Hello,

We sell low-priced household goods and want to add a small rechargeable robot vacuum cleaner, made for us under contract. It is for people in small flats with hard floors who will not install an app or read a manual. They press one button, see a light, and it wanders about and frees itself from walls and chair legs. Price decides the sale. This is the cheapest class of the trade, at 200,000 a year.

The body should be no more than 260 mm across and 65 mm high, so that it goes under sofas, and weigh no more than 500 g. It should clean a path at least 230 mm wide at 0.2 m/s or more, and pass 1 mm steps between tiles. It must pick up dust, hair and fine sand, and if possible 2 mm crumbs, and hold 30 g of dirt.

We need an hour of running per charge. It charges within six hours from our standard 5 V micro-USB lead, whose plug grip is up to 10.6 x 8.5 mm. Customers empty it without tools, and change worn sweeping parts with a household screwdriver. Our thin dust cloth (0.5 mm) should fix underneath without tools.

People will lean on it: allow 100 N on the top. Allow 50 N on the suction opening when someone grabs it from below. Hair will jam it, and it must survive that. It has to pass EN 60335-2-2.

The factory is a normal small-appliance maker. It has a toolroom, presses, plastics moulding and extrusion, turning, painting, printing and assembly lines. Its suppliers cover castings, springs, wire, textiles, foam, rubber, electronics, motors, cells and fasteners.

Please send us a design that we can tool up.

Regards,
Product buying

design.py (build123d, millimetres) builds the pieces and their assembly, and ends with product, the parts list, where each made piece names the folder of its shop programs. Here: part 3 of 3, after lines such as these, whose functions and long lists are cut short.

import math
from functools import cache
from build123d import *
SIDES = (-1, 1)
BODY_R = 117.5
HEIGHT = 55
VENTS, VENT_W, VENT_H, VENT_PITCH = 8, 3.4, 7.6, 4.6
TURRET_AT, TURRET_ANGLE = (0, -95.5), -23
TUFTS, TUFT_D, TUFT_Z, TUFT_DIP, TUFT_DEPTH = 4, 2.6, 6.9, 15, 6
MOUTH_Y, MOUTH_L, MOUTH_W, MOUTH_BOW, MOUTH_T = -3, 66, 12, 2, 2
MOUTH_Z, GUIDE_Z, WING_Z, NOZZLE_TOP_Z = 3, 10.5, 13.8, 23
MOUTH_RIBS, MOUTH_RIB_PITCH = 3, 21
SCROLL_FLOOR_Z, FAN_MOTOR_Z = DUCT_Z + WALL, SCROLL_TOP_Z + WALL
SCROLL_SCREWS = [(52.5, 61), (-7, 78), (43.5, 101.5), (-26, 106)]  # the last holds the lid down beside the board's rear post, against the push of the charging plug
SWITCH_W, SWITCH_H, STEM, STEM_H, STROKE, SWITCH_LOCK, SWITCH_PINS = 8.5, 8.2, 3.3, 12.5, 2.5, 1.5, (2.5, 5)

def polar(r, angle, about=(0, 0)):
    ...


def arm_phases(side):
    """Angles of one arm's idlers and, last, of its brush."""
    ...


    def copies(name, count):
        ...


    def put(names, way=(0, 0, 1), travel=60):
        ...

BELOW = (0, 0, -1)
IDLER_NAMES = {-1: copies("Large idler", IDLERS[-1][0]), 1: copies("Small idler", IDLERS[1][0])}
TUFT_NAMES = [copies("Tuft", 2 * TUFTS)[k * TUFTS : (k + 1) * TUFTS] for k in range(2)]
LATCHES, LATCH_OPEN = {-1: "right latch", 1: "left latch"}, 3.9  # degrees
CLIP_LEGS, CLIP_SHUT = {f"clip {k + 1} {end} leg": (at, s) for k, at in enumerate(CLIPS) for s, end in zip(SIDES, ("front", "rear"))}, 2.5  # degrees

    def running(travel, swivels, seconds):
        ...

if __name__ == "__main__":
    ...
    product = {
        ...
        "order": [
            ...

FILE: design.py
            # The spindle drops into mesh with its cluster already on; an anvil backs its top while the pinion is pressed on from below, before the axle goes in.
            {"group": "gearbox", "steps": [
                put("Gear case-1"), put(copies("Idler pin", 7), travel=15), put("@turret", BELOW, 30), put("Collar-1", travel=20), put(copies("Brush gear", 2), travel=35),
                *[put([n for s in SIDES for n in IDLER_NAMES[s][k::2]], travel=15) for k in range(2)],
                put("@spindle", travel=30), put("Spindle pinion-1", BELOW, 15), put("@crown gear", travel=25), put("@middle gear", travel=25), put("@drive motor", travel=25),
                put("Gear lid-1", travel=20), put(copies("Lid screw", 6), travel=20), put("@wheel set", BELOW, 25), put("Turret cover-1", BELOW, 25)]},
            {"group": "blower", "steps": [put("Scroll lid-1"), put(["Motor-2", "Motor shaft-2"], travel=30), put("Impeller-1", BELOW, 15)]},
            {"group": "board", "steps": [put("Board-1"), put(["Switch-1", "Switch stem-1"], travel=10), put(["Lamp-1", "USB socket-1", "Cell socket-1", *copies("Motor socket", 2)], travel=10)]},
            *[{"group": f"rear wheel {k}", "steps": [put(f"Rear wheel-{k}"), put(f"Rear axle-{k}", (1, 0, 0), 25)]} for k in (1, 2)],
            *[{"group": f"brush {k + 1}", "steps": [put(f"Brush hub-{k + 1}"), *[
                put(n, [*polar(math.cos(math.radians(TUFT_DIP)), arm_phases(s)[-1] + i * 360 / TUFTS), -math.sin(math.radians(TUFT_DIP))], 10) for i, n in enumerate(TUFT_NAMES[k])]]} for k, s in enumerate(SIDES)],
            {"group": "shell", "steps": [put("Shell-1"), put("Cell pad-1", BELOW, 30)]},
            {"group": "filter", "steps": [put("Filter frame-1"), put("Filter fleece-1", (0, -1, 0), 10)]},
            {"group": "bin", "steps": [put("Bin-1"), put("@filter", travel=40), put("Bin lid-1", travel=20)]},
            put("Base-1"),
            put("Magnet-1", BELOW, 10),
            put(["@rear wheel 1", "@rear wheel 2"], BELOW, 30),
            put("Nozzle-1", travel=30),
            put("Nozzle screw-1", BELOW, 15),
            put("@gearbox", travel=40),
            put(copies("Case screw", 4), travel=30),
            put("Scroll-1", travel=25),
            put("Gasket-1", travel=25),
            put("@blower", travel=25),
            put(copies("Scroll screw", len(SCROLL_SCREWS)), travel=40),
            put("Cell pad-2", (1, 0, 0), 5),
            put("Cell-1", travel=45),
            put("@board", travel=25),
            put(copies("Board screw", 2), travel=25),
            put(copies("Motor plug", 2), travel=15),
            put("Cell plug-1", travel=15),
            put("Button-1", travel=10),
            put("@shell", travel=50),
            put(copies("Rim screw", 6), BELOW, 20),
            put([*copies("Wing screw", 2), *copies("Bay screw", 2)], travel=50),
            put("@bin", travel=45),
            put("Top cover-1", travel=15),
            put(["@brush 1", "@brush 2"], BELOW, 20),
            put(copies("Hub screw", 2), BELOW, 15),
            put("Silver disc-1", BELOW, 10),
        ],
        "show": [
            {"move": {"button": STROKE}, "seconds": 0.4},
            {"light": True, "move": {"button": SWITCH_LOCK, "spindle": -TURRET_ANGLE, "fan": 360}, "seconds": 0.4},
            running(160, 0, 1.8),
            running(160, 1, 1.2),
            running(300, 1, 1.6),
            {"move": dict.fromkeys(CLIP_LEGS, CLIP_SHUT), "seconds": 0.1},
            {"move": {"cover": 80}, "seconds": 0.6},
            {"move": dict.fromkeys(LATCHES.values(), LATCH_OPEN), "seconds": 0.3},
            {"move": {"bin": 45}, "seconds": 0.6},
        ],
        "spec": {
            "size": [None, None, HEIGHT],  # to the top cover; the button stands above it
            "grams": 475,
            "volts": 3.7, "watts": 4.1, "run_hours": 1,
            "loads": [  # a hand that leans on the top, and one that presses on the mouth
                {"on": "Top cover-1", "newtons": 100, "way": BELOW, "at": [0, -60, HEIGHT]},
                {"on": "Nozzle-1", "newtons": 50, "way": [0, 0, 1], "at": [0, MOUTH_Y + MOUTH_W / 2 - 1, MOUTH_Z]},
            ],
            "flows": [{"of": "air", "bar": 0.003, "in": [MOUTH_RIB_PITCH / 2, MOUTH_Y, MOUTH_Z + 1], "out": [VENT_PITCH / 2, BODY_R - 1, SCROLL_FLOOR_Z + 4], "bore": 2}],
        },
    }
